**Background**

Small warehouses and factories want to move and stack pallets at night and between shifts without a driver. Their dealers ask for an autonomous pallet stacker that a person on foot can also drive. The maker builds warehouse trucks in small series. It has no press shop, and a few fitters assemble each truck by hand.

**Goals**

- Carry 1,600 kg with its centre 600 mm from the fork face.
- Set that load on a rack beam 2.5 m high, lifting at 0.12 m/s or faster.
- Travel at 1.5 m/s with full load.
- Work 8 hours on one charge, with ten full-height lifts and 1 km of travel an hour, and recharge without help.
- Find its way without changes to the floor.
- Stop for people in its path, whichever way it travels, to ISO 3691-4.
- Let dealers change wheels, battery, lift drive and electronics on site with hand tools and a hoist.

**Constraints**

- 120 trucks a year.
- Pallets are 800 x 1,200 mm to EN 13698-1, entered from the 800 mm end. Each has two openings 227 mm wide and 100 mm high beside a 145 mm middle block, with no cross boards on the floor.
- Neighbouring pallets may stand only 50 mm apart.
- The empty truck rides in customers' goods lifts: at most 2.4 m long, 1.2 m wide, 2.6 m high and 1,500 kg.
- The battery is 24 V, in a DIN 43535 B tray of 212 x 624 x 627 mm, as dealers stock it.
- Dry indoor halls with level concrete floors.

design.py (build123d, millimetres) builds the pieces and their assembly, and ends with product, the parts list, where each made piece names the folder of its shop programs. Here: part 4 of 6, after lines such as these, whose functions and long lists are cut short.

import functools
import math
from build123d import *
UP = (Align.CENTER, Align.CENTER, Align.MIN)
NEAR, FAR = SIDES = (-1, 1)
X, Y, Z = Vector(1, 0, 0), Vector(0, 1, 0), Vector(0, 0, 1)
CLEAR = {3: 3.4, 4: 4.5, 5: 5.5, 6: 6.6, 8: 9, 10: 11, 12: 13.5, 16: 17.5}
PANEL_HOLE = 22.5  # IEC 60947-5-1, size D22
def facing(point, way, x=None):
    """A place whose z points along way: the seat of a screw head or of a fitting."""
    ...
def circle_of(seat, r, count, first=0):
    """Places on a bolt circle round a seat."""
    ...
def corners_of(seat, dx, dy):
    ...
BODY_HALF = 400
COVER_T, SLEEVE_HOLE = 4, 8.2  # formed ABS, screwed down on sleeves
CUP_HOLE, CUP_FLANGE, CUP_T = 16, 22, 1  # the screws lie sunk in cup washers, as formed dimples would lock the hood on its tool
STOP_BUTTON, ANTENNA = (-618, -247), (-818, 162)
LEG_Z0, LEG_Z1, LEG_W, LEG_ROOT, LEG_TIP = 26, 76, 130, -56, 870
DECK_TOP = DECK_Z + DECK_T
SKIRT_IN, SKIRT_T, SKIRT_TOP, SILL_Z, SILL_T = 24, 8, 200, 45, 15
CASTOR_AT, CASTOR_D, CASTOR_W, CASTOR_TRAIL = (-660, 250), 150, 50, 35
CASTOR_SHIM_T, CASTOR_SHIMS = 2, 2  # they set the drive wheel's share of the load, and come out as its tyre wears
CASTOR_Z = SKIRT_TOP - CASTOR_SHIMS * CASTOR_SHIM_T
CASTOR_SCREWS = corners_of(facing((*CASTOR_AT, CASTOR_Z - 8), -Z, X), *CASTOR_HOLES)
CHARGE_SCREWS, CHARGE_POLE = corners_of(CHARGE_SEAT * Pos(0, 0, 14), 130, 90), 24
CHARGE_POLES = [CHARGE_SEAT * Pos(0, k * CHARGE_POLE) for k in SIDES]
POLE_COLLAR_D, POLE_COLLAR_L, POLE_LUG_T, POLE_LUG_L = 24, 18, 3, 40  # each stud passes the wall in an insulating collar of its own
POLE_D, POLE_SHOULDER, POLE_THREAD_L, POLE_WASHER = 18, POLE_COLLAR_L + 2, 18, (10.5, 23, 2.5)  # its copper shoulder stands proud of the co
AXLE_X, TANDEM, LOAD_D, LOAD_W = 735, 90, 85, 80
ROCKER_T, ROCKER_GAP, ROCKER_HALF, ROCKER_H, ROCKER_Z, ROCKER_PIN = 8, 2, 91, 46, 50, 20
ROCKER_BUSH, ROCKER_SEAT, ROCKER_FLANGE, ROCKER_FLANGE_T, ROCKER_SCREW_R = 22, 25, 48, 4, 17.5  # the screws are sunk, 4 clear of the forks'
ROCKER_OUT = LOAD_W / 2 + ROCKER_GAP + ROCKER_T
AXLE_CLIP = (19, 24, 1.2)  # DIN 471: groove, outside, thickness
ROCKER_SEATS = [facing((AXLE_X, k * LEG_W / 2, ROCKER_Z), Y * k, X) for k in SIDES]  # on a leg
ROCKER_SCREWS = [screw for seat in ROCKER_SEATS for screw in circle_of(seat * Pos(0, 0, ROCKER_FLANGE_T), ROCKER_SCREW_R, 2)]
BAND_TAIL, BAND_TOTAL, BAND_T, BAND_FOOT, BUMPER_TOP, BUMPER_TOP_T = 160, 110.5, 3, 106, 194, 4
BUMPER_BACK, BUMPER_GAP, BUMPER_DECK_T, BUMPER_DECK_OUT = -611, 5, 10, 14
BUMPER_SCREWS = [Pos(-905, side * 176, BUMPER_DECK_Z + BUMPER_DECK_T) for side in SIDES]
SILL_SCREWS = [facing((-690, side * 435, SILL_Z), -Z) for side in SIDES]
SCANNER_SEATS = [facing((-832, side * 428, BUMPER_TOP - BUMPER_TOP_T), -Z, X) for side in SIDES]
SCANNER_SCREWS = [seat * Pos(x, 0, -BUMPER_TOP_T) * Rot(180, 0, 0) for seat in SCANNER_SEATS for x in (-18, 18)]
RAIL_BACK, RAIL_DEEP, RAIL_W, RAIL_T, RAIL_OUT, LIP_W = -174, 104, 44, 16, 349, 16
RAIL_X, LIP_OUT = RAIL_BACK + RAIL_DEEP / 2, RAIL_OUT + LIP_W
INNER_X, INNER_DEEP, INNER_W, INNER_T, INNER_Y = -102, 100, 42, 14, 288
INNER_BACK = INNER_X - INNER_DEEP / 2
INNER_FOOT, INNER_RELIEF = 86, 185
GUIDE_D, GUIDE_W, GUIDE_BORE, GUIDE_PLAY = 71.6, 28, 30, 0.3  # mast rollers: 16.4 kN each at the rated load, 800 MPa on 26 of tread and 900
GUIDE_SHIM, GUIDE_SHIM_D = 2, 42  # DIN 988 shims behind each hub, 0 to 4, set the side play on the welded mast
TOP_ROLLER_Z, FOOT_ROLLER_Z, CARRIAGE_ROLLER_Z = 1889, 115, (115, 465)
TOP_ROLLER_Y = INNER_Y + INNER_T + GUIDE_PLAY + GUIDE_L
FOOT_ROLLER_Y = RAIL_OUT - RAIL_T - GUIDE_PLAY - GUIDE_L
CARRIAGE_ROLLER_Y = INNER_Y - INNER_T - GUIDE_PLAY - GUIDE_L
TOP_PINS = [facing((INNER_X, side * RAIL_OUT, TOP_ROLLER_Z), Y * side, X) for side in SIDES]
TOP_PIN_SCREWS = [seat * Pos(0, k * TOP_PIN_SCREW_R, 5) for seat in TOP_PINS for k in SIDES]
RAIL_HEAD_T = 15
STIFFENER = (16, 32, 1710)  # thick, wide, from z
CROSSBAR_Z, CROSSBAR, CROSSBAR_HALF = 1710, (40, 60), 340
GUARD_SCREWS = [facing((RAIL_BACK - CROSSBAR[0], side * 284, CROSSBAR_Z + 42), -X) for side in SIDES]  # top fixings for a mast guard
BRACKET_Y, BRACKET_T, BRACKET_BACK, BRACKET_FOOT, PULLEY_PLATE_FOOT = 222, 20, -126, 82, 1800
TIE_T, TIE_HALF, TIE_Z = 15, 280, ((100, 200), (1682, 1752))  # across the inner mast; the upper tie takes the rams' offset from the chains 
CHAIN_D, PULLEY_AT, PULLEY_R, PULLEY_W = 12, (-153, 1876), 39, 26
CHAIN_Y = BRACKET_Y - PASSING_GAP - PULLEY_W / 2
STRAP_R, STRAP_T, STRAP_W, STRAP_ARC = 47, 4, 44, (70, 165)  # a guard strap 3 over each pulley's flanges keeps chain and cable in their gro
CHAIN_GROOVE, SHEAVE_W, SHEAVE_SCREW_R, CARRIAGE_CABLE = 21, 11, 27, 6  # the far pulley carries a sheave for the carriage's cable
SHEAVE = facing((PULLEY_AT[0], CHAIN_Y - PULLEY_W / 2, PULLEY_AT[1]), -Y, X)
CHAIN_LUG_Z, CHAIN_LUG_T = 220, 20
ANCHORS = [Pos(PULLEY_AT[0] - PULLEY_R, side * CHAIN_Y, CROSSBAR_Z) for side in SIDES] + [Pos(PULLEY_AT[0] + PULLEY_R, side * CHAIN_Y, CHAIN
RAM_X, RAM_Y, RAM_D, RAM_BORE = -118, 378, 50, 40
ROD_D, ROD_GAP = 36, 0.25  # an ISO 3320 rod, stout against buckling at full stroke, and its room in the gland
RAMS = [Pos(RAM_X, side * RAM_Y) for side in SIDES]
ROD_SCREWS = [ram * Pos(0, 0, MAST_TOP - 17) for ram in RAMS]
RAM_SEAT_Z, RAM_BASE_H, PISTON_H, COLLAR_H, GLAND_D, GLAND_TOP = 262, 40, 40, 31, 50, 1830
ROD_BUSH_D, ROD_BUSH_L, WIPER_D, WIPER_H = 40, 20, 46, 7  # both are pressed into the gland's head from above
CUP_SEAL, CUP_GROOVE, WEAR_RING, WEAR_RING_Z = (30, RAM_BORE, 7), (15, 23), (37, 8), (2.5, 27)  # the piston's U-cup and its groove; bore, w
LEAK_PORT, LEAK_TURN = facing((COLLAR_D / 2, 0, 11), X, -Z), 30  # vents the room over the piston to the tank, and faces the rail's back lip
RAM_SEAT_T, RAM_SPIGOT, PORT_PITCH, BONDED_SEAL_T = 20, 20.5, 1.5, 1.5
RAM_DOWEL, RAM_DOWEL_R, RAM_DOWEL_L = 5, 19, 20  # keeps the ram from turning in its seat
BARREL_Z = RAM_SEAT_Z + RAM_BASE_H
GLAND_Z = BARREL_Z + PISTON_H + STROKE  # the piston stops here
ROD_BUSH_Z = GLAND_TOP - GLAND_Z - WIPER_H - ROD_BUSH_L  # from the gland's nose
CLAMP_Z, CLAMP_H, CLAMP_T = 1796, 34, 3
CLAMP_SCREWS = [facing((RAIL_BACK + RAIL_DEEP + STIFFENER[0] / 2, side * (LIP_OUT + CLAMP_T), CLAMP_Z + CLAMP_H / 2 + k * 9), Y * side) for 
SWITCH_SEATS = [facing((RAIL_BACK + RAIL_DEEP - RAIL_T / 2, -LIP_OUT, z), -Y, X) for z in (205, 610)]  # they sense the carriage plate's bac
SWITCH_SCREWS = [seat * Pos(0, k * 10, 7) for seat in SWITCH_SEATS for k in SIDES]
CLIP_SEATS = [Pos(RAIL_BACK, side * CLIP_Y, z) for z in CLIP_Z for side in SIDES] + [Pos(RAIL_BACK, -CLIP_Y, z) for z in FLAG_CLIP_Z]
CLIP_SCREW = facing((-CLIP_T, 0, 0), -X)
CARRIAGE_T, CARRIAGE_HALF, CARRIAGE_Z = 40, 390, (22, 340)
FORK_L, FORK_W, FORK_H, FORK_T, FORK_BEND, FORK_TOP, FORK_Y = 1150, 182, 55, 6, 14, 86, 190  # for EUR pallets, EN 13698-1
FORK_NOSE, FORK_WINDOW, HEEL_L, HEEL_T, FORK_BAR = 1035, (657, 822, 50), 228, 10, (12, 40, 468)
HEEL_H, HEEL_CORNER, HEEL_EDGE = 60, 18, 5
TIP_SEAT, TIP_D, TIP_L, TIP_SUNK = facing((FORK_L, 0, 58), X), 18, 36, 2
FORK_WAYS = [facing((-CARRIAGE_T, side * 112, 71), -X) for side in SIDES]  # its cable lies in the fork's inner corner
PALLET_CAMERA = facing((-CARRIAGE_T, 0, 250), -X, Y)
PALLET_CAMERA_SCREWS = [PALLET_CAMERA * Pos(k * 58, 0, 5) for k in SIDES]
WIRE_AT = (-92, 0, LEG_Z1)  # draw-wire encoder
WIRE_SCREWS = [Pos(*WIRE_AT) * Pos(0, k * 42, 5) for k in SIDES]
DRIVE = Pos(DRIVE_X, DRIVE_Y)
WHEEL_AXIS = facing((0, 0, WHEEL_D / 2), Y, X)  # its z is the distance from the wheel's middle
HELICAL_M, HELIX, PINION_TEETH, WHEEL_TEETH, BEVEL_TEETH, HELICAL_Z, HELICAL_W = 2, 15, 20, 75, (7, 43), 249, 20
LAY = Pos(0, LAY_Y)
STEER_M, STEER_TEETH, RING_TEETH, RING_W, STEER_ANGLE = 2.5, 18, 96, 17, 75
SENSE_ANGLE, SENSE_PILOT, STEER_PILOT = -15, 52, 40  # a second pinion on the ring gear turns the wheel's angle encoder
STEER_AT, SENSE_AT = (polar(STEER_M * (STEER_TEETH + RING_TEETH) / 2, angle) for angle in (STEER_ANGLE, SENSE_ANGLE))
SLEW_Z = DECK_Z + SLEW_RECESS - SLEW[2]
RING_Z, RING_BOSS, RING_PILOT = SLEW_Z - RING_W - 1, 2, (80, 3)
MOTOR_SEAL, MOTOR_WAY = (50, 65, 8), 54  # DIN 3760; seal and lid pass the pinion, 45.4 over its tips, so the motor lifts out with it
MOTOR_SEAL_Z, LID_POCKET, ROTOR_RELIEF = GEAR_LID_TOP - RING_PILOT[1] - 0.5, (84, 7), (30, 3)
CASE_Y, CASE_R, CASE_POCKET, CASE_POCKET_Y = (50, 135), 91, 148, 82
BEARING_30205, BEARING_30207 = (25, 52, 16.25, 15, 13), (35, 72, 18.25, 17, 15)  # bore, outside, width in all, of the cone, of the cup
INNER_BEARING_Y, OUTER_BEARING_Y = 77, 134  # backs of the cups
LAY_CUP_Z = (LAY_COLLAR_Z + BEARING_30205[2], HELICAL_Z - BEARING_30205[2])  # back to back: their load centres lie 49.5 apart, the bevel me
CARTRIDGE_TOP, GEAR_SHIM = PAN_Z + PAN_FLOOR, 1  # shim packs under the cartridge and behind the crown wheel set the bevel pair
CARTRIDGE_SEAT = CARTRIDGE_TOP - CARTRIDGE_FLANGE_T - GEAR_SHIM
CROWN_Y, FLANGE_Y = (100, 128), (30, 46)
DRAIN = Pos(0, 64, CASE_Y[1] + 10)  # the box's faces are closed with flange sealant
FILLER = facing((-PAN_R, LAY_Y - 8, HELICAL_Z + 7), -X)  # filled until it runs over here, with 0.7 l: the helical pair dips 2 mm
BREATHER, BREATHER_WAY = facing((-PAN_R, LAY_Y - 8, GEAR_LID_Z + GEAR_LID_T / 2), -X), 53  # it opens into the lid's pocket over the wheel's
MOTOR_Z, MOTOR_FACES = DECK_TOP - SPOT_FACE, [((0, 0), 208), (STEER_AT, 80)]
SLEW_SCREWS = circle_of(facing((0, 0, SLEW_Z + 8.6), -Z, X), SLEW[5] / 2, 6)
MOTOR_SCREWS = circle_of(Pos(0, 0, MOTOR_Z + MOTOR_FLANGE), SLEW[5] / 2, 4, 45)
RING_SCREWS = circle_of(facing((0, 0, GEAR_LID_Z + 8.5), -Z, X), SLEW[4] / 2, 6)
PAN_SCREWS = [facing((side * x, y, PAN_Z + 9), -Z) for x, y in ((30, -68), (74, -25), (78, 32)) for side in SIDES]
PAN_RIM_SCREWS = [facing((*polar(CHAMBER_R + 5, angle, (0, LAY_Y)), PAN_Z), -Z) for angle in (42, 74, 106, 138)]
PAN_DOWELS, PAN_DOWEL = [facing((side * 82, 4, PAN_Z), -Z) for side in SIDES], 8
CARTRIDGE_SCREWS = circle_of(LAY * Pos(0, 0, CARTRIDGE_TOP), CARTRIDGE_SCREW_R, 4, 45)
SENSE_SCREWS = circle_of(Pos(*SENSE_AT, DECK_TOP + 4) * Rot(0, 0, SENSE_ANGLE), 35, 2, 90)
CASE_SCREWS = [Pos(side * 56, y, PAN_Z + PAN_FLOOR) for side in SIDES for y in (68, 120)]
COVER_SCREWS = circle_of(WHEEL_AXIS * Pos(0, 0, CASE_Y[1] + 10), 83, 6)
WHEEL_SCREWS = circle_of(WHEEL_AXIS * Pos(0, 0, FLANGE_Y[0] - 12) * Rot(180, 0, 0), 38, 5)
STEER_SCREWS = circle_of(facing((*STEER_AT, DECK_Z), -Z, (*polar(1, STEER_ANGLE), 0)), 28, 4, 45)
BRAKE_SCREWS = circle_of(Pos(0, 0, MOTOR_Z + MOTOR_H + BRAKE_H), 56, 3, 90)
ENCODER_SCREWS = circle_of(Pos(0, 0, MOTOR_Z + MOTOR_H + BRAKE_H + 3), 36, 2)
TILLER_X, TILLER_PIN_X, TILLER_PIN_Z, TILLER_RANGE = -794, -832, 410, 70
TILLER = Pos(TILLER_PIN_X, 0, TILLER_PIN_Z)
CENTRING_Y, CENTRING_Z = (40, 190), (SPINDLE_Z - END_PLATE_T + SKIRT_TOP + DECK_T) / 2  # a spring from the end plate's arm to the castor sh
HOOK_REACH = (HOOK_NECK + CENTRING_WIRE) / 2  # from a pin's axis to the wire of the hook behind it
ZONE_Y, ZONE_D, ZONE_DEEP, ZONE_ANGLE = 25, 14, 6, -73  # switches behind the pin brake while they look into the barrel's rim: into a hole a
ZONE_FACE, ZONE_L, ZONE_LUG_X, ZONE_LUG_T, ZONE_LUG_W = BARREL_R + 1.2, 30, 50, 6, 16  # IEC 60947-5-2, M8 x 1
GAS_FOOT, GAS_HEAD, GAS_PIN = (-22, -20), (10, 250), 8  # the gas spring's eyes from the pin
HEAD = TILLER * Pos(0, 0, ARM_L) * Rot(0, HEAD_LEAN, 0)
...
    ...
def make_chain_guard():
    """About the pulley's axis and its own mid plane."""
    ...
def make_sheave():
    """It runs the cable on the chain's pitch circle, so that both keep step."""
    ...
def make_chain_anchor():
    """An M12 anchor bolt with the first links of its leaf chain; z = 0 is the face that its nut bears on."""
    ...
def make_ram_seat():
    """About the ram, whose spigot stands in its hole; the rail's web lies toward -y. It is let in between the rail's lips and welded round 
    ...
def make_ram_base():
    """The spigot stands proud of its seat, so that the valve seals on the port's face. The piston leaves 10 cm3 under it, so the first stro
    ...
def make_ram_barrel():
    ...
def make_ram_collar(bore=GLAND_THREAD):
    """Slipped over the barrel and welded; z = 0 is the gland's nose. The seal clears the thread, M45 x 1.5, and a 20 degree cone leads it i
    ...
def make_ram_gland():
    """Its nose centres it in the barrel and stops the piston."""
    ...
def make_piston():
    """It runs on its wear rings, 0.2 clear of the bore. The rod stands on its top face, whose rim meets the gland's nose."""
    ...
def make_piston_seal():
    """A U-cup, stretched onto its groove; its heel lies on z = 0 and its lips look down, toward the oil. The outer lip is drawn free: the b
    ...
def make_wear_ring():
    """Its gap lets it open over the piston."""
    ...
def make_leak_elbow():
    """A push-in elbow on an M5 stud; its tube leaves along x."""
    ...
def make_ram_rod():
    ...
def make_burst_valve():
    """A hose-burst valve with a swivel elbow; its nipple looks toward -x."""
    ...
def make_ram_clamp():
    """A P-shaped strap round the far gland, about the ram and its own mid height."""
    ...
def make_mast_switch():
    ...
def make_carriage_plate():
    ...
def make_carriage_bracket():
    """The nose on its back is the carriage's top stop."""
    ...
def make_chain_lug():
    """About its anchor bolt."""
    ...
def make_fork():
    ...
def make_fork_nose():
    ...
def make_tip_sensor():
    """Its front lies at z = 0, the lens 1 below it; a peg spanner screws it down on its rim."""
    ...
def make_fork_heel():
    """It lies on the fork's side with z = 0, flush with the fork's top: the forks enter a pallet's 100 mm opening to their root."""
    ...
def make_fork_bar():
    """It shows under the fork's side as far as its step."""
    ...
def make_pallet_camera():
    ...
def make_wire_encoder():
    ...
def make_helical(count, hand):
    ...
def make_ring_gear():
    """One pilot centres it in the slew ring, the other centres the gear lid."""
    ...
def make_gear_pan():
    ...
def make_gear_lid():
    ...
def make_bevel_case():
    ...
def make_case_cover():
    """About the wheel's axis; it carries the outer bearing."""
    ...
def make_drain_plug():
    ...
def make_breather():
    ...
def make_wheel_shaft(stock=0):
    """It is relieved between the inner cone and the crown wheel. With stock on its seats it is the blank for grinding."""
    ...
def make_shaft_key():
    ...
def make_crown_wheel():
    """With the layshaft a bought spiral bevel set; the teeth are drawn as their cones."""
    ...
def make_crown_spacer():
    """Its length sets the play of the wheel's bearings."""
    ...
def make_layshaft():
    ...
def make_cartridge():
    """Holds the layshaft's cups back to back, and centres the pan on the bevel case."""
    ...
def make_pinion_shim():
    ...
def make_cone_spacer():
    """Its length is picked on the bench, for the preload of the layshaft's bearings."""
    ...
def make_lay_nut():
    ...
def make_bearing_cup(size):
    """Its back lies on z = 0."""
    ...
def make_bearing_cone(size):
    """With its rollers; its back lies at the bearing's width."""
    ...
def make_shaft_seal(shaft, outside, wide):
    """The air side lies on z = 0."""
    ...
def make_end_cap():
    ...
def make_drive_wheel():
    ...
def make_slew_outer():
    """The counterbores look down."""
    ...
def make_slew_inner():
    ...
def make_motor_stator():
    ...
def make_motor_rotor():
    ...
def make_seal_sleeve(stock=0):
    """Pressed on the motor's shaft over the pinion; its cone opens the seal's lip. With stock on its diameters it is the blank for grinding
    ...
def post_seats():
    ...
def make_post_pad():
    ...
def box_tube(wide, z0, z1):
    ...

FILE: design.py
def make_post_strip():
    thick, wide = STRIP
    with BuildPart() as bar:
        block(POST_FRONT - thick, POST_FRONT, -wide / 2, wide / 2, POST_Z[0], BOX_FOOT - 3)
        holes([Pos(0, -STRIP_Y) * seat for seat in STRIP_SCREWS[2:]], CLEAR[6], thick)
    return bar.part


def make_post_tab():
    thick, wide, high = TAB
    with BuildPart() as tab:
        extrude(window(-wide / 2, wide / 2, 0, high, 2, at_x(POST_BACK)), thick)
    return tab.part


def make_top_beam():
    """A box section across the posts' tops."""
    with BuildPart() as beam:
        extrude(window(POST_FRONT, POST_BACK, POST_Z[1], POST_Z[1] + BEAM_H, 2 * BEAM_T, at_y(0)), BEAM_HALF, both=True)
        extrude(window(POST_FRONT + BEAM_T, POST_BACK - BEAM_T, POST_Z[1] + BEAM_T, POST_Z[1] + BEAM_H - BEAM_T, BEAM_T, at_y(0)), BEAM_HALF, both=True, mode=Mode.SUBTRACT)
    return beam.part

def make_lidar_arm():
    wide, thick = LIDAR_ARM
    with BuildPart() as arm:
        block(*LIDAR_ARM_X, -wide / 2, wide / 2, PLINTH_Z - thick, PLINTH_Z)
        holes([LIDAR], PANEL_HOLE, thick)
        holes(LIDAR_SCREWS, CLEAR[5], thick)
    return arm.part


def arm_slot():
    """Room for the lidar's arm in the box's top; the cover slides off past it."""
    half = LIDAR_ARM[0] / 2 + 2
    extrude(window(LIDAR_ARM_X[0] - 2, LIDAR_ARM_X[1] + 2, -half, half, 2, at_z(BOX_TOP)), -BOX_T, mode=Mode.SUBTRACT)


def make_post_foot():
    """Its outer face lies toward +y."""
    with BuildPart() as foot:
        box_tube(FOOT_W, FOOT_Z, POST_Z[0])
        seats = [facing((0, FOOT_W / 2, z), Y) for z in POST_SCREW_Z]
        holes(seats, 22, POST_T + 1)
        holes(seats, CLEAR[10], FOOT_W)
    return foot.part


def make_box_back():
    x, half, low = POST_BACK + BOX_T, POST_OUT - BOX_BEVEL, POST_OUT - POST_W - 2
    edge = lambda a, b: [(x, *a), (x, *b), (POST_FRONT, *b), (POST_FRONT, *a)]
    faces = {"back": [(x, y, z) for y, z in mirrored([(low, BOX_FOOT), (POST_OUT, BOX_FOOT + 12), (POST_OUT, POST_Z[1] + 2), (half + 2, BOX_TOP)], "u")],
             "top": edge((-half - 2, BOX_TOP), (half + 2, BOX_TOP)), "floor": edge((-low, BOX_FOOT), (low, BOX_FOOT))}
    faces |= {side: edge((side * POST_OUT, POST_Z[1] + 2), (side * (half + 2), BOX_TOP)) for side in SIDES}
    with BuildPart() as back:
        add(folded(faces, [("back", name) for name in (NEAR, FAR, "top", "floor")], BOX_T, BOX_T))
        arm_slot()
    return back.part


def box_faces():
    x0, x1, x2 = BOX_FACE, BOX_KNEE, BOX_SEAM
    step = x1 - x0
    y1, z1, zb = POST_OUT, BOX_TOP - BOX_BEVEL, BOX_FOOT + step
    brow, temple, chin = (x0, y1 - step - 30, BOX_TOP - 70), (x0, y1 - step, BOX_TOP - 100), (x0, y1 - step, zb)
    crown, ear, jaw = (x1, y1 - BOX_BEVEL, BOX_TOP), (x1, y1, z1), (x1, y1, BOX_FOOT)
    flip, back = lambda p, side=-1: (p[0], side * p[1], p[2]), lambda p: (x2, *p[1:])
    across = lambda a, b: [a, b, flip(b), flip(a)]
    faces = {"face": [chin, temple, brow, flip(brow), flip(temple), flip(chin)], "upper": across(brow, crown), "top": across(crown, back(crown)), "lower": across(chin, jaw), "floor": across(jaw, back(jaw))}
    ends = {"bevel": [temple, ear, jaw, chin], "side": [ear, back(ear), back(jaw), jaw], "corner": [brow, crown, ear, temple], "shoulder": [crown, back(crown), back(ear), ear]}
    return faces | {(name, side): [flip(p, side) for p in points] for name, points in ends.items() for side in SIDES}


def box_holes():
    holes(BUTTONS + BLANKS, PANEL_HOLE, BOX_T)
    holes([SPEAKER, *BEACONS, *LAMP_WAYS], 10, BOX_T)
    holes(SPEAKER_SCREWS + BEACON_SCREWS + PROJECTOR_SCREWS, CLEAR[4], BOX_T)


def make_box_cover():
    with BuildPart() as cover:
        add(folded(box_faces(), [("face", "upper"), ("upper", "top")], BOX_T, BOX_T))
        box_holes()
        holes(TOP_SCREWS, CLEAR[4], BOX_T)
        arm_slot()
        holes(FACE_SCREWS, CLEAR[6], BOX_T)
        for side in SIDES:
            extrude(window(-720, -710, side * 205, side * 292, 2, at_z(BOX_TOP)), -BOX_T, mode=Mode.SUBTRACT)
    return cover.part


def make_box_floor():
    with BuildPart() as floor:
        add(folded(box_faces(), [("floor", "lower")], BOX_T, BOX_T))
        box_holes()
    return floor.part


def make_box_end(side):
    with BuildPart() as end:
        add(folded(box_faces(), [((a, side), (b, side)) for a, b in (("side", "bevel"), ("side", "shoulder"), ("bevel", "corner"))], BOX_T, BOX_T))
        box_holes()
    return end.part


def make_cover_pillar():
    with BuildPart() as pillar:
        round_bar(PILLAR_D, 0, PILLAR_L)
        tapped([Pos(0, 0, PILLAR_L), Rot(180, 0, 0)], 6, 0, 16)
    return pillar.part


def pillar_seats():
    return [facing((POST_FRONT, seat.position.Y, seat.position.Z), X) for seat in FACE_SCREWS]


def make_cover_bracket():
    foot, top, reach = BRACKET_SCREWS[0].position.Z - 12, BOX_TOP - BOX_T, RACK_X - TOP_SCREWS[0].position.X + 15
    with BuildPart() as bracket:
        extrude(strip(track((RACK_X, foot), 90, [top - foot - 8, (8, 90), reach - 8]), 4, at_y(20)), 40)
        holes([Pos(TOP_SCREWS[0].position.X, 0, top)], 4, 4)
        holes([facing((RACK_X, k * 10, BRACKET_SCREWS[0].position.Z), X) for k in SIDES], CLEAR[5], 4)
    return bracket.part


def make_rack():
    with BuildPart() as rack:
        extrude(profile(mirrored([(426, 1790, 6), (426, 2066, 6), (370, 2115, 6)], "u"), at_x(RACK_X)), RACK_T)
        holes(RACK_SCREWS, CLEAR[5], RACK_T)
        sunk(pillar_seats(), 6, RACK_T)
        holes(BOX_SCREWS + BRACKET_SCREWS, 5, UNIT_FOOT + RACK_T)
        holes(corners_of(BOARD_SEAT, *BOARD_HOLES), 3, STANDOFF + RACK_T)
        holes([on_rack(side * 315, POST_WAY_Z) for side in SIDES], 34, RACK_T)
    return rack.part


def make_panel():
    with BuildPart() as panel:
        extrude(window(-215, 215, -180, 180, 10, Plane(on_panel(-125, 590))), -PANEL_T)
        holes(PANEL_SCREWS, CLEAR[8], PANEL_T)
        holes(BAY_SCREWS, 5, UNIT_FOOT + PANEL_T)
    return panel.part


def make_unit(name):
    """A bought controller, contactor or computer on its foot, with a row of plugs on its front."""
    _, wide, high, deep = UNITS[name]
    with BuildPart() as unit:
        extrude(window(-wide / 2 - 14, wide / 2 + 14, -high / 2, high / 2, 3), UNIT_FOOT)
        extrude(window(-wide / 2, wide / 2, 1 - high / 2, high / 2 - 1, 5), deep - 8)
        with Locations((0, 0, deep - 8)):
            with GridLocations(wide / 5, 1, 5 if wide > 100 else 2, 1):
                Cylinder(4.5, 8, align=UP)
        holes([Pos(k * (wide / 2 + 7), k * (high / 2 - 9), UNIT_FOOT) for k in SIDES], CLEAR[5], UNIT_FOOT)
    return unit.part


def make_signal_board():
    with BuildPart() as board:
        extrude(window(-BOARD[0] / 2, BOARD[0] / 2, -BOARD[1] / 2, BOARD[1] / 2, 0), BOARD_T)
        holes(corners_of(Pos(0, 0, BOARD_T), *BOARD_HOLES), 3.2, BOARD_T)
    return board.part


def make_battery():
    deep, wide, high = BATTERY
    with BuildPart() as battery:
        extrude(window(-deep / 2, deep / 2, -wide / 2, wide / 2, 6), high)
        for k in SIDES:
            round_bar(22, high, high + 16, Pos(-50, k * 30))
            extrude(profile(mirrored([(45, high), (22, high + 50, 20)], "u"), at_y(k * (wide / 2 - 30))), 3, both=True)  # lifting ears
        holes([facing((0, wide / 2, high + 24), Y)], 25, wide)
        holes([BATTERY_AT.inverse() * seat for seat in UNIT_SCREWS["Battery plug"]], 5, 14)
    return battery.part


def make_power_pack():
    """Tank, valve block and motor, upright; z = 0 is the block's underside."""
    with BuildPart() as pack:
        extrude(window(-67, 67, -120, 120, 22, at_z(-238)), 224)
        round_bar(112, -14, 0)
        round_bar(32, -14, 12, Pos(0, -92))
        block(-62, 70, -62, 62, 0, 38)
        spun([(0, 38), (57, 38), (57, 208, 10), (0, 208)])
        block(-92, -54, -26, 26, 90, 160)  # start contactor
        round_bar(34, 0, 48, facing((-24, 62, 19), Y))  # lowering valve
        round_bar(19, 0, 20, facing((34, 62, 19), Y))  # port G3/8
        holes([facing((70, k * 41, 19), X) for k in SIDES], 10, 18)
        holes([SLACK_PORT], 10, 12)  # ISO 9974-1, M10 x 1
    return pack.part


def make_slack_switch():
    with BuildPart() as switch:
        round_bar(10, -8, 0)
        with BuildSketch():
            RegularPolygon(9.5, 6, major_radius=False)
        extrude(amount=10)
        spun([(0, 10), (9, 10), (9, 34, 2), (0, 34)])
    return switch.part


def make_charge_block():
    poles = [Pos(0, k * CHARGE_POLE) for k in SIDES]
    with BuildPart() as shoe:
        extrude(window(-78, 78, -58, 58, 8), 14)
        for pole in poles:
            round_bar(POLE_COLLAR_D, -POLE_COLLAR_L, 0, pole)
        holes(corners_of(Pos(0, 0, 14), 130, 90), CLEAR[6], 14)
        holes(poles, POLE_D, POLE_COLLAR_L, -14)
    return shoe.part


def make_charge_contact():
    """About its M10 terminal stud."""
    with BuildPart() as contact:
        extrude(window(-50, 50, -19, 11, 4, at_z(14)), 3)
        round_bar(POLE_D, -POLE_SHOULDER, 14)
        round_bar(10, -POLE_SHOULDER - POLE_THREAD_L, -POLE_SHOULDER)
    return contact.part


def make_charge_lug():
    """DIN 46235, about its eye; the barrel lies along x."""
    with BuildPart() as lug:
        extrude(profile(mirrored([(-10, 9.5, 9), (20, 9.5, 3)])), POLE_LUG_T)
        round_bar(12, 16, POLE_LUG_L, facing((0, 0, 6), X))
        holes([Pos(0, 0, POLE_LUG_T)], 10.5, POLE_LUG_T)
    return lug.part


def make_plinth():
    """The lidar's base plate, with a flange up each side for the pedestal."""
    half, (x0, x1) = PEDESTAL_FOOT[1][1] - PEDESTAL_T, (PEDESTAL_FOOT[1][0] + 6, PEDESTAL_FOOT[2][0] - 6)
    section = track((-half, PLINTH_Z + 30), 270, [24, (6, 90), 2 * half - 12, (6, 90), 24])
    with BuildPart() as plinth:
        extrude(strip(section, PLINTH_T, at_x(x0)), x1 - x0)
        extrude(profile(mirrored([(x0, half - 12), (-724, half - 12, 3)]), at_z(PLINTH_Z)), PLINTH_T)
        holes([LIDAR], PANEL_HOLE, 0, -PLINTH_T)
        holes(LIDAR_SCREWS, CLEAR[5], LIDAR_ARM[1] + PLINTH_T)
        holes(PEDESTAL_SCREWS, 3, 6)
    return plinth.part


def make_pedestal():
    foot, roof = mirrored(PEDESTAL_FOOT), mirrored(PEDESTAL_ROOF)
    faces, hinges = {"roof": [(*p, PEDESTAL_TOP) for p in roof]}, []
    for k in range(8):
        (a, b), (c, d) = (foot[k], foot[k - 7]), (roof[k], roof[k - 7])
        faces["slope", k] = [(*a, PEDESTAL_KNEE), (*b, PEDESTAL_KNEE), (*d, PEDESTAL_TOP), (*c, PEDESTAL_TOP)]
        hinges.append(("roof", ("slope", k)))
        if k < 7:  # the front stays open for the camera's bracket
            faces["wall", k] = [(*a, PLINTH_Z + PLINTH_T + 0.5), (*b, PLINTH_Z + PLINTH_T + 0.5), (*b, PEDESTAL_KNEE), (*a, PEDESTAL_KNEE)]
            hinges.append((("slope", k), ("wall", k)))
    with BuildPart() as pedestal:
        add(folded(faces, hinges, PEDESTAL_T, PEDESTAL_T))
        holes([LIDAR * Pos(0, 0, PEDESTAL_TOP - PLINTH_Z)], LIDAR_D + 2, PEDESTAL_T)
        holes(PEDESTAL_SCREWS, CLEAR[3], PEDESTAL_T)
        front = Vector(roof[0][0] - foot[0][0], 0, PEDESTAL_TOP - PEDESTAL_KNEE)
        extrude(window(-24, 24, -6, 6, 5.5, Plane(Vector(foot[0][0], 0, PEDESTAL_KNEE) + front * 0.45, Y, front.cross(Y))), 3, both=True, mode=Mode.SUBTRACT)
    return pedestal.part


def make_lidar():
    body, top = PEDESTAL_TOP - PLINTH_Z, HEIGHT - PLINTH_Z
    with BuildPart() as lidar:
        spun([(0, PLINTH_T), (LIDAR_D / 2, PLINTH_T), (LIDAR_D / 2, body), (35, body), (LIDAR_D / 2, top - 5), (LIDAR_D / 2, top - 1), (32, top - 1), (31, top), (0, top)])
        holes(circle_of(facing((0, 0, PLINTH_T), -Z, X), 34, 4, 45), 5, 12)
    return lidar.part


def make_camera_bracket():
    half, x = CAMERA_HALF + 2, -710
    reach = x - CAMERA_X[0] - 14
    with BuildPart() as bracket:
        extrude(strip(track((x - 4 - reach, -half), 0, [reach, (4, 90), 2 * half - 8, (4, 90), reach]), 2, at_z(PLINTH_Z + PLINTH_T)), 33)
        holes(CAMERA_SCREWS, CLEAR[3], 2)
    return bracket.part


def make_camera():
    with BuildPart() as camera:
        block(*CAMERA_X, -CAMERA_HALF, CAMERA_HALF, CAMERA_Z - 14, CAMERA_Z + 14)
        extrude(window(2 - CAMERA_HALF, CAMERA_HALF - 2, CAMERA_Z - 12, CAMERA_Z + 12, 2, at_x(CAMERA_X[0])), 1, mode=Mode.SUBTRACT)
        holes(CAMERA_SCREWS, 3, 11)
    return camera.part


def make_screen_case():
    """About the middle of its face."""
    wide, high, deep = SCREEN_CASE
    rim = [(-wide / 2, -high / 2), (wide / 2, -high / 2), (wide / 2, high / 2), (-wide / 2, high / 2)]
    faces = {"face": [(*p, 0) for p in rim]} | {k: [(*rim[k - 1], 0), (*rim[k], 0), (*rim[k], -deep), (*rim[k - 1], -deep)] for k in range(4)}
    with BuildPart() as case:
        add(folded(faces, [("face", k) for k in range(4)], SCREEN_T, SCREEN_T))
        extrude(window(DISPLAY_AT - DISPLAY[0] / 2 + 8, DISPLAY_AT + DISPLAY[0] / 2 - 8, 8 - DISPLAY[1] / 2, DISPLAY[1] / 2 - 8, 2), -SCREEN_T, mode=Mode.SUBTRACT)
        holes([SCREEN.inverse() * seat for seat in SCREEN_SWITCHES], PANEL_HOLE, SCREEN_T)
    return case.part


def make_screen_back():
    wide, high, deep = SCREEN_CASE
    with BuildPart() as back:
        extrude(window(-wide / 2, wide / 2, -high / 2, high / 2, 2, at_z(-deep)), -3)
        holes([SCREEN.inverse() * seat for seat in DISPLAY_SCREWS], CLEAR[4], 3)
        holes([Pos(SCREEN.position.Y - SCREEN_ARM_Y, 0, -deep)], 44, 3)
    return back.part


def screen_slope(z):
    """The x of the screen's back at that height."""
    point = (SCREEN * Pos(0, 0, -SCREEN_CASE[2] - 3)).position
    return point.X + (z - point.Z) * math.tan(math.radians(SCREEN_TILT))


def make_screen_bracket():
    """A box section on the far post, sawn to the screen's tilt."""
    (wide, high, t), face = SCREEN_ARM, Plane(SCREEN_ARM_AT, Y, X)
    with BuildPart() as bracket:
        extrude(window(-wide / 2, wide / 2, -high / 2, high / 2, 2 * t, face), -120)
        extrude(window(t - wide / 2, wide / 2 - t, t - high / 2, high / 2 - t, t, face), -120, mode=Mode.SUBTRACT)
        with Locations(SCREEN * Pos(0, 0, -SCREEN_CASE[2] - 3)):
            Box(400, 400, 120, align=UP, mode=Mode.SUBTRACT)
    return bracket.part


def make_display():
    wide, high = DISPLAY
    with BuildPart() as display:
        extrude(window(-wide / 2, wide / 2, -high / 2, high / 2, 8), 5)
        extrude(window(8.3 - wide / 2, wide / 2 - 8.3, 8.3 - high / 2, high / 2 - 8.3, 2), -DISPLAY_DEEP)
        for seat in corners_of(Location(), 200, 110):
            round_bar(12, -SCREEN_CASE[2], -DISPLAY_DEEP, seat)
        extrude(window(-73.2, 113.2, -59.2, 67.2, 0, at_z(5)), -1, mode=Mode.SUBTRACT)
        extrude(window(-110, 113, -77, -69, 1, at_z(5)), -2, mode=Mode.SUBTRACT)  # the slot of its status lights
        holes(corners_of(facing((0, 0, -SCREEN_CASE[2]), -Z, X), 200, 110), 4, 10)
    return display.part


def make_display_glass():
    with BuildPart() as glass:
        extrude(window(-72, 112, -58, 66, 0, at_z(5)), -1)
    return glass.part


def make_panel_body(bezel, high):
    """A 22 mm panel device: bezel in front, M22 x 1 barrel behind."""
    with BuildPart() as body:
        spun([(0, -38), (9.5, -38), (9.5, -18), (11, -18), (11, 0), (bezel / 2, 0), (bezel / 2, high - 1), (bezel / 2 - 1, high), (0, high)])
    return body.part


def make_button_cap():
    with BuildPart() as cap:
        spun([(0, 11), (14, 11), (14, 20, 2), (0, 20)])
    return cap.part


def make_switch_knob():
    with BuildPart() as knob:
        round_bar(20, 8, 12)
        extrude(window(-3, 3, -11, 11, 2, at_z(12)), 14)
    return knob.part


def make_key():
    with BuildPart() as key:
        round_bar(20, 8, 14)
        block(-1.2, 1.2, -4, 4, 14, 22)
        extrude(window(-12, 12, 20, 42, 6, at_x(0)), 2, both=True)
        holes([facing((2, 0, 36), X)], 4, 4)
    return key.part


def make_mushroom():
    with BuildPart() as head:
        spun([(0, 16), (15, 16), (15, 30), (20, 32), (20, 37, 2), (0, 39)])
    return head.part


def make_blank():
    """Its barb snaps behind panels up to 3 thick."""
    r = PANEL_HOLE / 2 - 0.1
    with BuildPart() as plug:
        spun([(0, 0), (r - 1, 0), (r - 1, -8), (r - 0.4, -8), (r + 0.5, -3.1), (r, -3.1), (r, 0), (13, 0), (12.5, 1.2), (0, 1.2)])
    return plug.part


def make_grommet(hole, t):
    """In a wall of that thickness under z = 0."""
    r = hole / 2
    with BuildPart() as grommet:
        spun([(r - 1.5, 1.5), (r + 3, 1.5), (r + 3, 0), (r, 0), (r, -t), (r + 0.8, -t), (r - 0.5, -t - 2.5), (r - 1.5, -t - 2.5)])
    return grommet.part


def make_speaker():
    with BuildPart() as speaker:
        extrude(window(-41, 41, -41, 41, 3), 14)
        with BuildSketch(at_z(14)):
            with GridLocations(1, 7, 1, 10):
                Rectangle(72, 3)
            Circle(36, mode=Mode.INTERSECT)
        extrude(amount=-3, mode=Mode.SUBTRACT)
        holes([facing((k * 32, k * 32, 0), -Z) for k in SIDES], 4, 10)
    return speaker.part


def make_beacon_base():
    with BuildPart() as base:
        spun([(0, 0), (36, 0), (36, 6), (22, 6), (22, 17), (23, 18), (23, 21), (22, 21), (22, 23), (23, 24), (23, 42), (0, 42)])
        holes(circle_of(Pos(0, 0, 6), 29, 3, 60), 4, 6)
    return base.part


def make_beacon_lens():
    with BuildPart() as lens:
        spun([(0, 42), (23.5, 42), (23.5, 50), (22.5, 51), (22.5, 53), (23.5, 54), (23.5, 80, 6), (0, 80)])
    return lens.part


def lamp_seat():
    """A projector's pivot; it looks out and down."""
    return Pos(0, 0, 30) * Rot(25, 0, 0)


def make_projector():
    with BuildPart() as lamp:
        extrude(strip(track((-31, 38), 270, [32, (6, 90), 50, (6, 90), 32]), 4, at_y(12)), 24)
        with Locations(lamp_seat()):
            Box(54.2, 40, 1)
        loft([window(-x, x, -y, y, 9, Plane(lamp_seat() * Pos(0, 0, z))) for x, y, z in ((19, 12, -18), (26.8, 22, -4), (26.8, 24, 20), (25, 19, 38))], ruled=True)
        pivots = [facing((k * 31, 0, lamp_seat().position.Z), X * k) for k in SIDES]
        for pivot in pivots:
            round_bar(9, 0, 3, pivot)
        holes(pivots, 4, -1, -3)
        holes([facing((k * 12, 0, 0), -Z) for k in SIDES], 4, 4)
    return lamp.part


def make_projector_lens():
    with BuildPart() as lens:
        extrude(window(-22, 22, -16, 16, 7, Plane(lamp_seat() * Pos(0, 0, 38))), 1.5)
    return lens.part

# ================================================================ assembly
def screw_table():
    """Each set of screws: standard, thread, length, seats. Those of the drive unit, mast, rams, rockers, castor and tiller are set with medium thread locker."""
    on_drive = lambda seats: [DRIVE * seat for seat in seats]
    on_head = lambda seats: [HEAD * seat for seat in seats]
    return {
        "Side screw": ("ISO10642", 8, 25, side_seats()), "Castor screw": ("ISO4762", 10, 25, CASTOR_SCREWS), "Charge screw": ("ISO4762", 6, 22, CHARGE_SCREWS),
        "Rocker screw": ("ISO10642", 5, 12, [Pos(0, side * FORK_Y) * seat for side in SIDES for seat in ROCKER_SCREWS]),
        "Bumper screw": ("ISO10642", 10, 25, BUMPER_SCREWS), "Sill screw": ("ISO4762", 10, 25, SILL_SCREWS), "Scanner screw": ("ISO10642", 4, 12, SCANNER_SCREWS), "Edge screw": ("ISO7380", 4, 8, edge_seats()),
        "Top pin screw": ("ISO7380", 5, 16, TOP_PIN_SCREWS), "Clamp screw": ("ISO4762", 6, 12, CLAMP_SCREWS), "Switch screw": ("ISO4762", 5, 14, SWITCH_SCREWS),
        "Guard screw": ("ISO4762", 6, 12, GUARD_SCREWS), "Clip screw": ("ISO7380", 4, 5, [seat * CLIP_SCREW for seat in CLIP_SEATS]),
        "Rod screw": ("ISO4762", 16, 50, ROD_SCREWS), "Piston screw": ("ISO4762", 12, 55, [ram * facing((0, 0, BARREL_Z + 14 - BONDED_SEAL_T), -Z) for ram in RAMS]),
        "Sheave screw": ("ISO7380", 4, 20, circle_of(SHEAVE * Pos(0, 0, SHEAVE_W), SHEAVE_SCREW_R, 3, 30)), "Pallet camera screw": ("ISO4762", 5, 16, PALLET_CAMERA_SCREWS), "Height encoder screw": ("ISO4762", 5, 16, WIRE_SCREWS),
        "Slew screw": ("ISO4762", 8, 25, on_drive(SLEW_SCREWS)), "Motor screw": ("ISO4762", 8, 20, on_drive(MOTOR_SCREWS)), "Ring screw": ("ISO4762", 8, 40, on_drive(RING_SCREWS)),
        "Pan screw": ("ISO4762", 8, 40, on_drive(PAN_SCREWS)), "Pan rim screw": ("ISO4762", 5, 45, on_drive(PAN_RIM_SCREWS)), "Case screw": ("ISO10642", 10, 30, on_drive(CASE_SCREWS)),
        "Cover screw": ("ISO4762", 6, 20, on_drive(COVER_SCREWS)), "Wheel screw": ("ISO4762", 10, 25, on_drive(WHEEL_SCREWS)),
        "Cartridge screw": ("ISO10642", 5, 25, on_drive(CARTRIDGE_SCREWS)), "Angle encoder screw": ("ISO4762", 5, 16, on_drive(SENSE_SCREWS)),
        "Shaft screw": ("ISO7380", 10, 20, on_drive([WHEEL_AXIS * Pos(0, 0, OUTER_BEARING_Y + BEARING_30205[2] + 2.5)])),
        "Steering screw": ("ISO4762", 5, 25, on_drive(STEER_SCREWS)), "Brake screw": ("ISO4762", 6, 70, on_drive(BRAKE_SCREWS)), "Encoder screw": ("ISO4762", 4, 10, on_drive(ENCODER_SCREWS)),
        "Spindle screw": ("ISO4762", 5, 16, END_SCREWS), "Sensor screw": ("ISO4762", 4, 16, SENSOR_SCREWS), "Dome screw": ("ISO4762", 5, 16, DOME_SCREWS),
        "Grip screw": ("ISO4762", 5, 25, on_head(GRIP_SCREWS)), "Head screw": ("ISO4762", 5, 25, on_head(HOUSING_SCREWS)), "Throttle screw": ("ISO4762", 4, 25, on_head(THROTTLE_SCREWS)),
        "Hood screw": ("ISO7380", 6, 10, [seat * Pos(0, 0, CUP_T - COVER_T - 0.05) for seat in hood_seats()]), "Apron screw": ("ISO7380", 6, 35, [seat * Pos(0, 0, 0.05) for seat in apron_seats()]),
        "Cheek screw": ("ISO7380", 6, 12, [seat * Pos(0, 0, 1.2) for side in SIDES for seat in cheek_seats(side)]), "Post screw": ("ISO4762", 10, 16, post_seats()),
        "Strip screw": ("ISO7380", 6, 10, STRIP_SCREWS), "Tie screw": ("ISO7380", 4, 8, TIE_SCREWS),
        "Rack screw": ("ISO4762", 5, 12, RACK_SCREWS), "Pillar screw": ("ISO10642", 6, 16, pillar_seats()), "Bracket screw": ("ISO4762", 5, 10, BRACKET_SCREWS),
        "Face screw": ("ISO7380", 6, 16, [seat * Pos(0, 0, FACE_WASHER[2]) for seat in FACE_SCREWS]), "Top screw": ("ISO7380", 4, 6, TOP_SCREWS), "Lidar screw": ("ISO7380", 5, 30, LIDAR_SCREWS),
        "Pedestal screw": ("ISO7380", 3, 6, PEDESTAL_SCREWS), "Camera screw": ("ISO7380", 3, 8, CAMERA_SCREWS), "Display screw": ("ISO7380", 4, 10, DISPLAY_SCREWS),
        "Lamp screw": ("ISO7380", 4, 8, BEACON_SCREWS + SPEAKER_SCREWS), "Projector screw": ("ISO7380", 4, 6, PROJECTOR_SCREWS), "Board screw": ("ISO4762", 3, 6, corners_of(BOARD_SEAT * Pos(0, 0, BOARD_T), *BOARD_HOLES)),
        "Panel screw": ("ISO4762", 8, 25, PANEL_SCREWS), "Battery screw": ("ISO4762", 10, 16, BATTERY_SCREWS), "Pack screw": ("ISO4762", 10, 25, PACK_SCREWS),
        "Pack plate screw": ("ISO10642", 10, 25, PACK_PLATE_SCREWS),
        "Drive unit screw": ("ISO4762", 5, 10, BAY_SCREWS), "Box unit screw": ("ISO4762", 5, 10, BOX_SCREWS), "Plug screw": ("ISO4762", 5, 12, UNIT_SCREWS["Battery plug"])}


def make_standoff():
    """Hexagon standoff M3 x 10, male and female; the board lies on z = 0."""
    with BuildPart() as standoff:
        with BuildSketch():
            RegularPolygon(2.75, 6, major_radius=False)
        extrude(amount=-STANDOFF)
        round_bar(3, -STANDOFF - 6, -STANDOFF)
        holes([Location()], 3, 7)
    return standoff.part


def make_zone_switch():
    """Its face lies at z = 0."""
    with BuildPart() as switch:
        round_bar(8, 0, ZONE_L)
    return switch.part


def make_antenna():
    with BuildPart() as puck:
        spun([(0, -18), (11, -18), (11, 0), (14, 0), (14, 2), (31, 2), (32, 19, 2), (0, 19)])
    return puck.part


def at_all(places, piece):
    return [place * piece for place in places]


if __name__ == "__main__":
    SCREWS = screw_table()
    screws = lambda name: at_all(SCREWS[name][3], make_screw(*SCREWS[name][:3]))
    across = lambda x, y, z, way=1: [facing((x, side * y, z), Y * side * way, X) for side in SIDES]
    both = lambda y, x=0, z=0: [Pos(x, side * y, z) for side in SIDES]
    turned = lambda x, y, way=1: [Pos(x, side * y) * Rot(0, 0, 90 - 90 * side * way) for side in SIDES]
    ROCKERS = both(FORK_Y, AXLE_X, ROCKER_Z)
    LOAD_AXLES = [facing((AXLE_X + k * TANDEM / 2, side * FORK_Y, LOAD_D / 2), Y) for side in SIDES for k in SIDES]
    LOAD_BEARINGS = [axle * Rot(90 - 90 * k, 0, 0) * Pos(0, 0, LOAD_W / 2 - 14) for axle in LOAD_AXLES for k in SIDES]
    ROCKER_PLATES = [rocker * Pos(0, k * (ROCKER_OUT - ROCKER_T / 2)) for rocker in ROCKERS for k in SIDES]
    ROCKER_PINS = [leg * seat for leg in both(FORK_Y) for seat in ROCKER_SEATS]
    AXLE_CLIPS = [axle * Rot(90 - 90 * k, 0, 0) * Pos(0, 0, ROCKER_OUT + 0.15) for axle in LOAD_AXLES for k in SIDES]
    GUIDES = across(INNER_X, TOP_ROLLER_Y, TOP_ROLLER_Z, -1) + across(RAIL_X, FOOT_ROLLER_Y, FOOT_ROLLER_Z) + [p for z in CARRIAGE_ROLLER_Z for p in across(INNER_X, CARRIAGE_ROLLER_Y, z)]
    PULLEYS = across(PULLEY_AT[0], CHAIN_Y, PULLEY_AT[1], -1)
    GLANDS = [ram * Pos(0, 0, GLAND_Z) * Rot(0, 0, 180 + side * LEAK_TURN) for ram, side in zip(RAMS, SIDES)]
    ELBOWS = [gland * LEAK_PORT for gland in GLANDS]
    TIPS = [fork * TIP_SEAT * Pos(0, 0, -TIP_SUNK) for fork in both(FORK_Y)]
    CASTOR = Pos(*CASTOR_AT, CASTOR_Z)
    SHAFT = DRIVE * WHEEL_AXIS
    LAY_BEARINGS = [DRIVE * LAY * Pos(0, 0, LAY_CUP_Z[0]) * Rot(180, 0, 0), DRIVE * LAY * Pos(0, 0, LAY_CUP_Z[1]), SHAFT * Pos(0, 0, OUTER_BEARING_Y)]
    INNER_BEARING = SHAFT * Pos(0, 0, INNER_BEARING_Y) * Rot(180, 0, 0)
    MOTOR, LAY_TURN = DRIVE * Pos(0, 0, MOTOR_Z), Rot(0, 0, 270 + 180 / WHEEL_TEETH)
    STEER = DRIVE * Pos(*STEER_AT) * Rot(0, 0, STEER_ANGLE)
    SENSE = DRIVE * Pos(*SENSE_AT, DECK_TOP) * Rot(0, 0, SENSE_ANGLE)
    STEER_TURN = Rot(0, 0, 180 / STEER_TEETH)
    SWING = Pos(TILLER_X, 0)
    CENTRING = facing((TILLER_X, CENTRING_Y[0] - HOOK_REACH, CENTRING_Z), Y, X)
    GAS = TILLER * facing((GAS_FOOT[0], 0, GAS_FOOT[1]), (GAS_HEAD[0] - GAS_FOOT[0], 0, GAS_HEAD[1] - GAS_FOOT[1]), (GAS_HEAD[1] - GAS_FOOT[1], 0, GAS_FOOT[0] - GAS_HEAD[0]))
    THROTTLE = HEAD * Pos(THROTTLE_AT[0], 0, THROTTLE_AT[1])
    on_tiller = lambda x, y, z, way=1: [TILLER * seat for seat in across(x, y, z, way)]
    on_zone = lambda x: [TILLER * facing((x, side * ZONE_Y, 0), X, Z) for side in SIDES]
    POLE_LUGS = [pole * Pos(0, 0, -POLE_SHOULDER) * Rot(0, 180, 0) for pole in CHARGE_POLES]
    STOP_SEAT = on_hood(*STOP_BUTTON) * Pos(0, 0, 0.03)
    KEYS = SCREEN_SWITCHES + [dash_seats(NEAR)[1]]
    PANEL_NUTS = [seat * Pos(0, 0, -t) * Rot(180, 0, 0) for seats, t in ((BUTTONS, BOX_T), (SCREEN_SWITCHES, SCREEN_T), (KEYS[2:], 3), ([STOP_SEAT], COVER_T + 0.1), ([on_hood(*ANTENNA)], COVER_T + 0.3)) for seat in seats]
    JAM_NUTS = [seat * Pos(0, 0, grip) for seat, grip in zip(ANCHORS, [CROSSBAR[1]] * 2 + [CHAIN_LUG_T] * 2)]
    SLEEVES = SCREWS["Cheek screw"][3]
    under_hood = lambda seat: seat * Pos(0, 0, -COVER_T - 0.05)
    assembly = Compound(children=[
        Pos() * make_cross_member(),  # Cross member-1
        *at_all(both(FORK_Y), make_leg()),  # Leg
        Pos() * make_floor(),  # Floor-1
        Pos() * make_bulkhead(),  # Bulkhead-1
        Pos() * make_mast_wall(),  # Mast wall-1
        Pos() * make_side_wall(NEAR),  # Near side wall-1
        Pos() * make_side_wall(FAR),  # Far side wall-1
        Pos() * make_side_cap(NEAR),  # Near side cap-1
        Pos() * make_side_cap(FAR),  # Far side cap-1
        *screws("Side screw"),  # Side screw
        *at_all([end * Pos(0, 0, z) for z in (LEG_Z1 + STAY_T, BATTERY_TOP) for end in BATTERY_ENDS], make_battery_stay()),  # Battery stay
        Pos() * make_deck(),  # Deck-1
        Pos() * make_console(),  # Console-1
        Pos() * make_skirt(),  # Skirt-1
        Pos() * make_sill(),  # Sill-1
        Pos() * make_castor_shelf(),  # Castor shelf-1
        *at_all([seat * Pos(0, 0, -COVER_T) for side in SIDES for seat in cheek_seats(side)], make_cheek_lug()),  # Cheek lug
        *at_all([under_hood(seat) for seat in hood_seats()[:2]], make_hood_lug(hood_reach())),  # Hood lug
        Pos() * make_hood_bar(),  # Hood bar-1
        *at_all([under_hood(seat) * Rot(0, 0, -side * 90) for seat, side in zip(hood_seats()[2:], SIDES)], make_hood_lug(ledge_reach())),  # Ledge lug
        *at_all(both(BODY_HALF + PAD_T / 2), make_post_pad()),  # Post pad
        *at_all(ROCKER_PLATES, make_rocker()),  # Rocker
        *at_all([plate * Rot(90, 0, 0) for plate in ROCKER_PLATES], ring(ROCKER_PIN, ROCKER_BUSH, -ROCKER_T / 2, ROCKER_T / 2)),  # Rocker bush
        *at_all(ROCKER_PINS, make_rocker_pin()),  # Rocker pin
        *screws("Rocker screw"),  # Rocker screw
        *at_all(LOAD_AXLES, make_load_axle()),  # Load axle
        *at_all(AXLE_CLIPS, make_circlip(*AXLE_CLIP)),  # Axle circlip
        *at_all(LOAD_AXLES, make_load_roller()),  # Load roller
        *at_all(LOAD_BEARINGS, ring(20, 28.6, 0, 14)),  # Load bearing inner
        *at_all(LOAD_BEARINGS, ring(28.6, 47, 0, 14)),  # Load bearing outer
        *at_all(LOAD_BEARINGS, ring(20.1, 28, 14, 14 + ROCKER_GAP)),  # Load shim
        *at_all([Pos(*CASTOR_AT, SKIRT_TOP - k * CASTOR_SHIM_T) for k in range(CASTOR_SHIMS)], make_castor_shim()),  # Castor shim
        CASTOR * make_castor_plate(),  # Castor plate-1
        CASTOR * make_castor_fork(),  # Castor fork-1
        facing((CASTOR_AT[0] + CASTOR_TRAIL, CASTOR_AT[1], CASTOR_D / 2), Y) * make_castor_wheel(),  # Castor wheel-1
        *screws("Castor screw"),  # Castor screw
        Pos() * make_bumper_deck(),  # Bumper deck-1
        Pos() * make_bumper_back(),  # Bumper back-1
        *at_all(both(BODY_HALF + BUMPER_GAP + BAND_T / 2), make_bumper_cheek()),  # Bumper cheek
        Pos() * make_bumper_band(),  # Bumper band-1
        Pos() * make_bumper_top(),  # Bumper top-1
        Pos() * make_edge_backing(),  # Edge backing-1
        Pos() * make_edge_rail(),  # Edge rail-1
        *screws("Edge screw"),  # Edge screw
        Pos() * make_safety_edge(),  # Safety edge-1
        *at_all(SCANNER_SEATS, make_low_scanner()),  # Low scanner
        *screws("Scanner screw"),  # Scanner screw
        *screws("Bumper screw"),  # Bumper screw
        *screws("Sill screw"),  # Sill screw
        *at_all(turned(RAIL_X, RAIL_OUT, -1), make_outer_rail()),  # Outer rail
        *at_all([p for k in SIDES for p in turned(RAIL_X + k * (RAIL_DEEP - RAIL_T) / 2, RAIL_OUT, -1)], make_rail_lip()),  # Rail lip
        *at_all(both(RAIL_OUT - RAIL_HEAD_T / 2, INNER_X, TOP_ROLLER_Z), make_rail_head()),  # Rail head
        *at_all(turned(RAIL_BACK + RAIL_DEEP + STIFFENER[0] / 2, LIP_OUT), make_stiffener()),  # Stiffener
        Pos() * make_crossbar(),  # Crossbar-1
        *at_all(CLIP_SEATS, make_guard_clip()),  # Guard clip
        *screws("Clip screw"),  # Clip screw
        Pos() * make_flag_plate(),  # Flag plate-1
        Pos() * make_finger_guard(),  # Finger guard-1
        *at_all(TOP_PINS, make_top_pin()),  # Top pin
        *screws("Top pin screw"),  # Top pin screw
        *at_all(SWITCH_SEATS, make_mast_switch()),  # Mast switch
        *screws("Switch screw"),  # Switch screw
        *at_all(turned(INNER_X, INNER_Y, -1), make_inner_rail(INNER_FOOT)),  # Carriage track
        *at_all(turned(INNER_X, INNER_Y), make_inner_rail(INNER_RELIEF)),  # Mast track
        Pos() * make_inner_tie(*TIE_Z[0]),  # Inner tie-1
        Pos() * make_inner_tie(*TIE_Z[1]),  # Upper tie-1
        Pos() * make_bridge(),  # Bridge-1
        *at_all(both(BRACKET_Y + BRACKET_T / 2), make_pulley_plate()),  # Pulley plate
        *at_all(turned(INNER_BACK - TIE_T / 2, 0), make_bridge_gusset()),  # Bridge gusset
        *at_all(both(BRACKET_Y - STRAP_W / 2, *PULLEY_AT), make_chain_guard()),  # Chain guard
        *at_all(across(RAIL_X, INNER_Y, FOOT_ROLLER_Z), make_foot_stub()),  # Foot stub
        *at_all(across(PULLEY_AT[0], BRACKET_Y, PULLEY_AT[1], -1), make_pulley_stub()),  # Pulley stub
        *at_all(PULLEYS, make_pulley()),  # Pulley
        *at_all(PULLEYS, ring(30, 34, 0.5 - PULLEY_W / 2, PULLEY_W / 2 - 0.5)),  # Pulley bush
        *at_all([p * Pos(0, 0, PULLEY_W / 2 + 0.15) for p in PULLEYS], make_circlip(28.6, 38, 1.5)),  # Pulley circlip
        SHEAVE * make_sheave(),  # Cable sheave-1
        *screws("Sheave screw"),  # Sheave screw
        *at_all(GUIDES, ring(GUIDE_BORE + 0.1, GUIDE_SHIM_D, -GUIDE_SHIM, 0)),  # Guide shim
        *at_all(GUIDES, make_guide_hub()),  # Guide hub
        *at_all(GUIDES, make_guide_tyre()),  # Guide tyre
        *at_all(ANCHORS, make_chain_anchor()),  # Chain anchor
        *at_all([seat * Rot(180, 0, 0) for seat in ANCHORS], make_nut(12, 18, 10.8)),  # Anchor nut
        *at_all(JAM_NUTS, make_nut(12, 18, 6)),  # Jam nut

        *at_all([ram * Pos(0, 0, RAM_SEAT_Z - RAM_SEAT_T / 2) * Rot(90 - 90 * side, 0, 0) for ram, side in zip(RAMS, SIDES)], make_ram_seat()),  # Ram seat
        *at_all([seat * Pos(0, 0, RAM_SEAT_Z) for seat in turned(RAM_X, RAM_Y)], make_ram_base()),  # Ram base
        *at_all([seat * Pos(0, -RAM_DOWEL_R, RAM_SEAT_Z - RAM_DOWEL_L / 2) for seat in turned(RAM_X, RAM_Y)], make_dowel(RAM_DOWEL, RAM_DOWEL_L)),  # Ram dowel
        *at_all(RAMS, make_ram_barrel()),  # Ram barrel
        *at_all(GLANDS, make_ram_collar()),  # Ram collar
        *at_all(GLANDS, make_ram_gland()),  # Ram gland
        *at_all(ELBOWS, make_leak_elbow()),  # Leak elbow
        *at_all(GLANDS, ring(ROD_D, ROD_BUSH_D, ROD_BUSH_Z, ROD_BUSH_Z + ROD_BUSH_L)),  # Rod bush
        *at_all([ram * Pos(0, 0, GLAND_TOP) * Rot(180, 0, 0) for ram in RAMS], make_shaft_seal(ROD_D, WIPER_D, WIPER_H)),  # Rod wiper
        *at_all([ram * Pos(0, 0, BARREL_Z) for ram in RAMS], make_piston()),  # Piston
        *at_all([ram * Pos(0, 0, BARREL_Z + CUP_GROOVE[1]) for ram in RAMS], make_piston_seal()),  # Piston seal
        *at_all([ram * Pos(0, 0, BARREL_Z + z + 0.1) for ram in RAMS for z in WEAR_RING_Z], make_wear_ring()),  # Wear ring
        *at_all(SCREWS["Piston screw"][3], ring(12.1, 18, -BONDED_SEAL_T, 0)),  # Bonded seal
        *at_all(RAMS, make_ram_rod()),  # Ram rod
        *screws("Piston screw"),  # Piston screw
        *screws("Rod screw"),  # Rod screw
        *at_all([ram * Pos(0, 0, RAM_SEAT_Z - RAM_SPIGOT) for ram in RAMS], make_burst_valve()),  # Burst valve
        *at_all([ram * Pos(0, 0, CLAMP_Z + CLAMP_H / 2) * Rot(90 - 90 * side, 0, 0) for ram, side in zip(RAMS, SIDES)], make_ram_clamp()),  # Ram clamp
        *screws("Clamp screw"),  # Clamp screw
        *screws("Guard screw"),  # Guard screw
        Pos() * make_carriage_plate(),  # Carriage plate-1
        *at_all(both(BRACKET_Y + BRACKET_T / 2), make_carriage_bracket()),  # Carriage bracket
        *at_all([p for z in CARRIAGE_ROLLER_Z for p in across(INNER_X, BRACKET_Y + BRACKET_T, z)], make_carriage_stub()),  # Carriage stub
        *at_all(ANCHORS[2:], make_chain_lug()),  # Chain lug
        *at_all(both(FORK_Y), make_fork()),  # Fork
        *at_all(both(FORK_Y), make_fork_nose()),  # Fork nose
        *at_all(TIPS, make_tip_sensor()),  # Tip sensor
        *at_all(FORK_WAYS, make_grommet(8, CARRIAGE_T)),  # Fork grommet
        *at_all([p * facing((0, k * FORK_W / 2, FORK_TOP - HEEL_H / 2), Y * k, X) for p in both(FORK_Y) for k in SIDES], make_fork_heel()),  # Fork heel
        *at_all([p * Pos(0, k * (FORK_W / 2 - FORK_T - FORK_BAR[0] / 2)) for p in both(FORK_Y) for k in SIDES], make_fork_bar()),  # Fork bar
        PALLET_CAMERA * make_pallet_camera(),  # Pallet camera-1
        *screws("Pallet camera screw"),  # Pallet camera screw
        Pos(*WIRE_AT) * make_wire_encoder(),  # Height encoder-1
        *screws("Height encoder screw"),  # Height encoder screw
        DRIVE * Pos(0, 0, SLEW_Z) * make_slew_outer(),  # Slew outer ring-1
        DRIVE * Pos(0, 0, SLEW_Z) * make_slew_inner(),  # Slew inner ring-1
        *screws("Slew screw"),  # Slew screw
        DRIVE * Pos(0, 0, RING_Z) * make_ring_gear(),  # Ring gear-1
        DRIVE * make_gear_lid(),  # Gear lid-1
        DRIVE * Pos(0, 0, MOTOR_SEAL_Z) * Rot(180, 0, 0) * make_shaft_seal(*MOTOR_SEAL),  # Motor seal-1
        DRIVE * BREATHER * make_breather(),  # Breather-1
        *screws("Ring screw"),  # Ring screw
        DRIVE * make_gear_pan(),  # Gear pan-1
        DRIVE * FILLER * make_drain_plug(),  # Filler plug-1
        *at_all([DRIVE * seat * Pos(0, 0, -3) * Rot(180, 0, 0) for seat in PAN_DOWELS], make_dowel(PAN_DOWEL, 45)),  # Pan dowel
        *screws("Pan screw"),  # Pan screw
        *screws("Pan rim screw"),  # Pan rim screw
        DRIVE * make_bevel_case(),  # Bevel case-1
        *screws("Case screw"),  # Case screw
        SHAFT * make_case_cover(),  # Case cover-1
        *screws("Cover screw"),  # Cover screw
        SHAFT * DRAIN * make_drain_plug(),  # Drain plug-1
        SHAFT * Pos(0, 0, CASE_Y[1] + 33) * make_end_cap(),  # End cap-1
        *at_all(LAY_BEARINGS, make_bearing_cup(BEARING_30205)),  # Small cup
        *at_all(LAY_BEARINGS, make_bearing_cone(BEARING_30205)),  # Small cone
        INNER_BEARING * make_bearing_cup(BEARING_30207),  # Large cup-1
        INNER_BEARING * make_bearing_cone(BEARING_30207),  # Large cone-1
        SHAFT * Pos(0, 0, CASE_Y[0]) * make_shaft_seal(50, 72, 8),  # Wheel seal-1
        SHAFT * make_wheel_shaft(),  # Wheel shaft-1
        SHAFT * make_shaft_key(),  # Shaft key-1
        SHAFT * ring(30.1, 42, CROWN_Y[0] - GEAR_SHIM, CROWN_Y[0]),  # Crown shim-1
        SHAFT * make_crown_wheel(),  # Crown wheel-1
        SHAFT * make_crown_spacer(),  # Crown spacer-1
        SHAFT * Pos(0, 0, OUTER_BEARING_Y + BEARING_30205[2]) * ring(10.5, 30, 0, 2.5),  # Shaft washer-1
        *screws("Shaft screw"),  # Shaft screw
        SHAFT * make_drive_wheel(),  # Drive wheel-1
        *screws("Wheel screw"),  # Wheel screw
        DRIVE * LAY * Pos(0, 0, CARTRIDGE_SEAT) * make_pinion_shim(),  # Pinion shim-1
        DRIVE * LAY * make_cartridge(),  # Cartridge-1
        *screws("Cartridge screw"),  # Cartridge screw
        DRIVE * LAY * LAY_TURN * make_layshaft(),  # Layshaft-1
        DRIVE * LAY * make_cone_spacer(),  # Cone spacer-1
        DRIVE * LAY * Pos(0, 0, HELICAL_Z + HELICAL_W) * make_lay_nut(),  # Lay nut-1
        DRIVE * LAY * Pos(0, 0, HELICAL_Z) * LAY_TURN * make_helical(WHEEL_TEETH, -1),  # Helical wheel-1
        DRIVE * Pos(0, 0, HELICAL_Z) * Rot(0, 0, 90) * make_helical(PINION_TEETH, 1),  # Helical pinion-1
        MOTOR * make_motor_stator(),  # Motor stator-1
        MOTOR * Rot(0, 0, 90) * make_motor_rotor(),  # Motor rotor-1
        DRIVE * Pos(0, 0, HELICAL_Z + HELICAL_W + 2) * make_seal_sleeve(),  # Seal sleeve-1
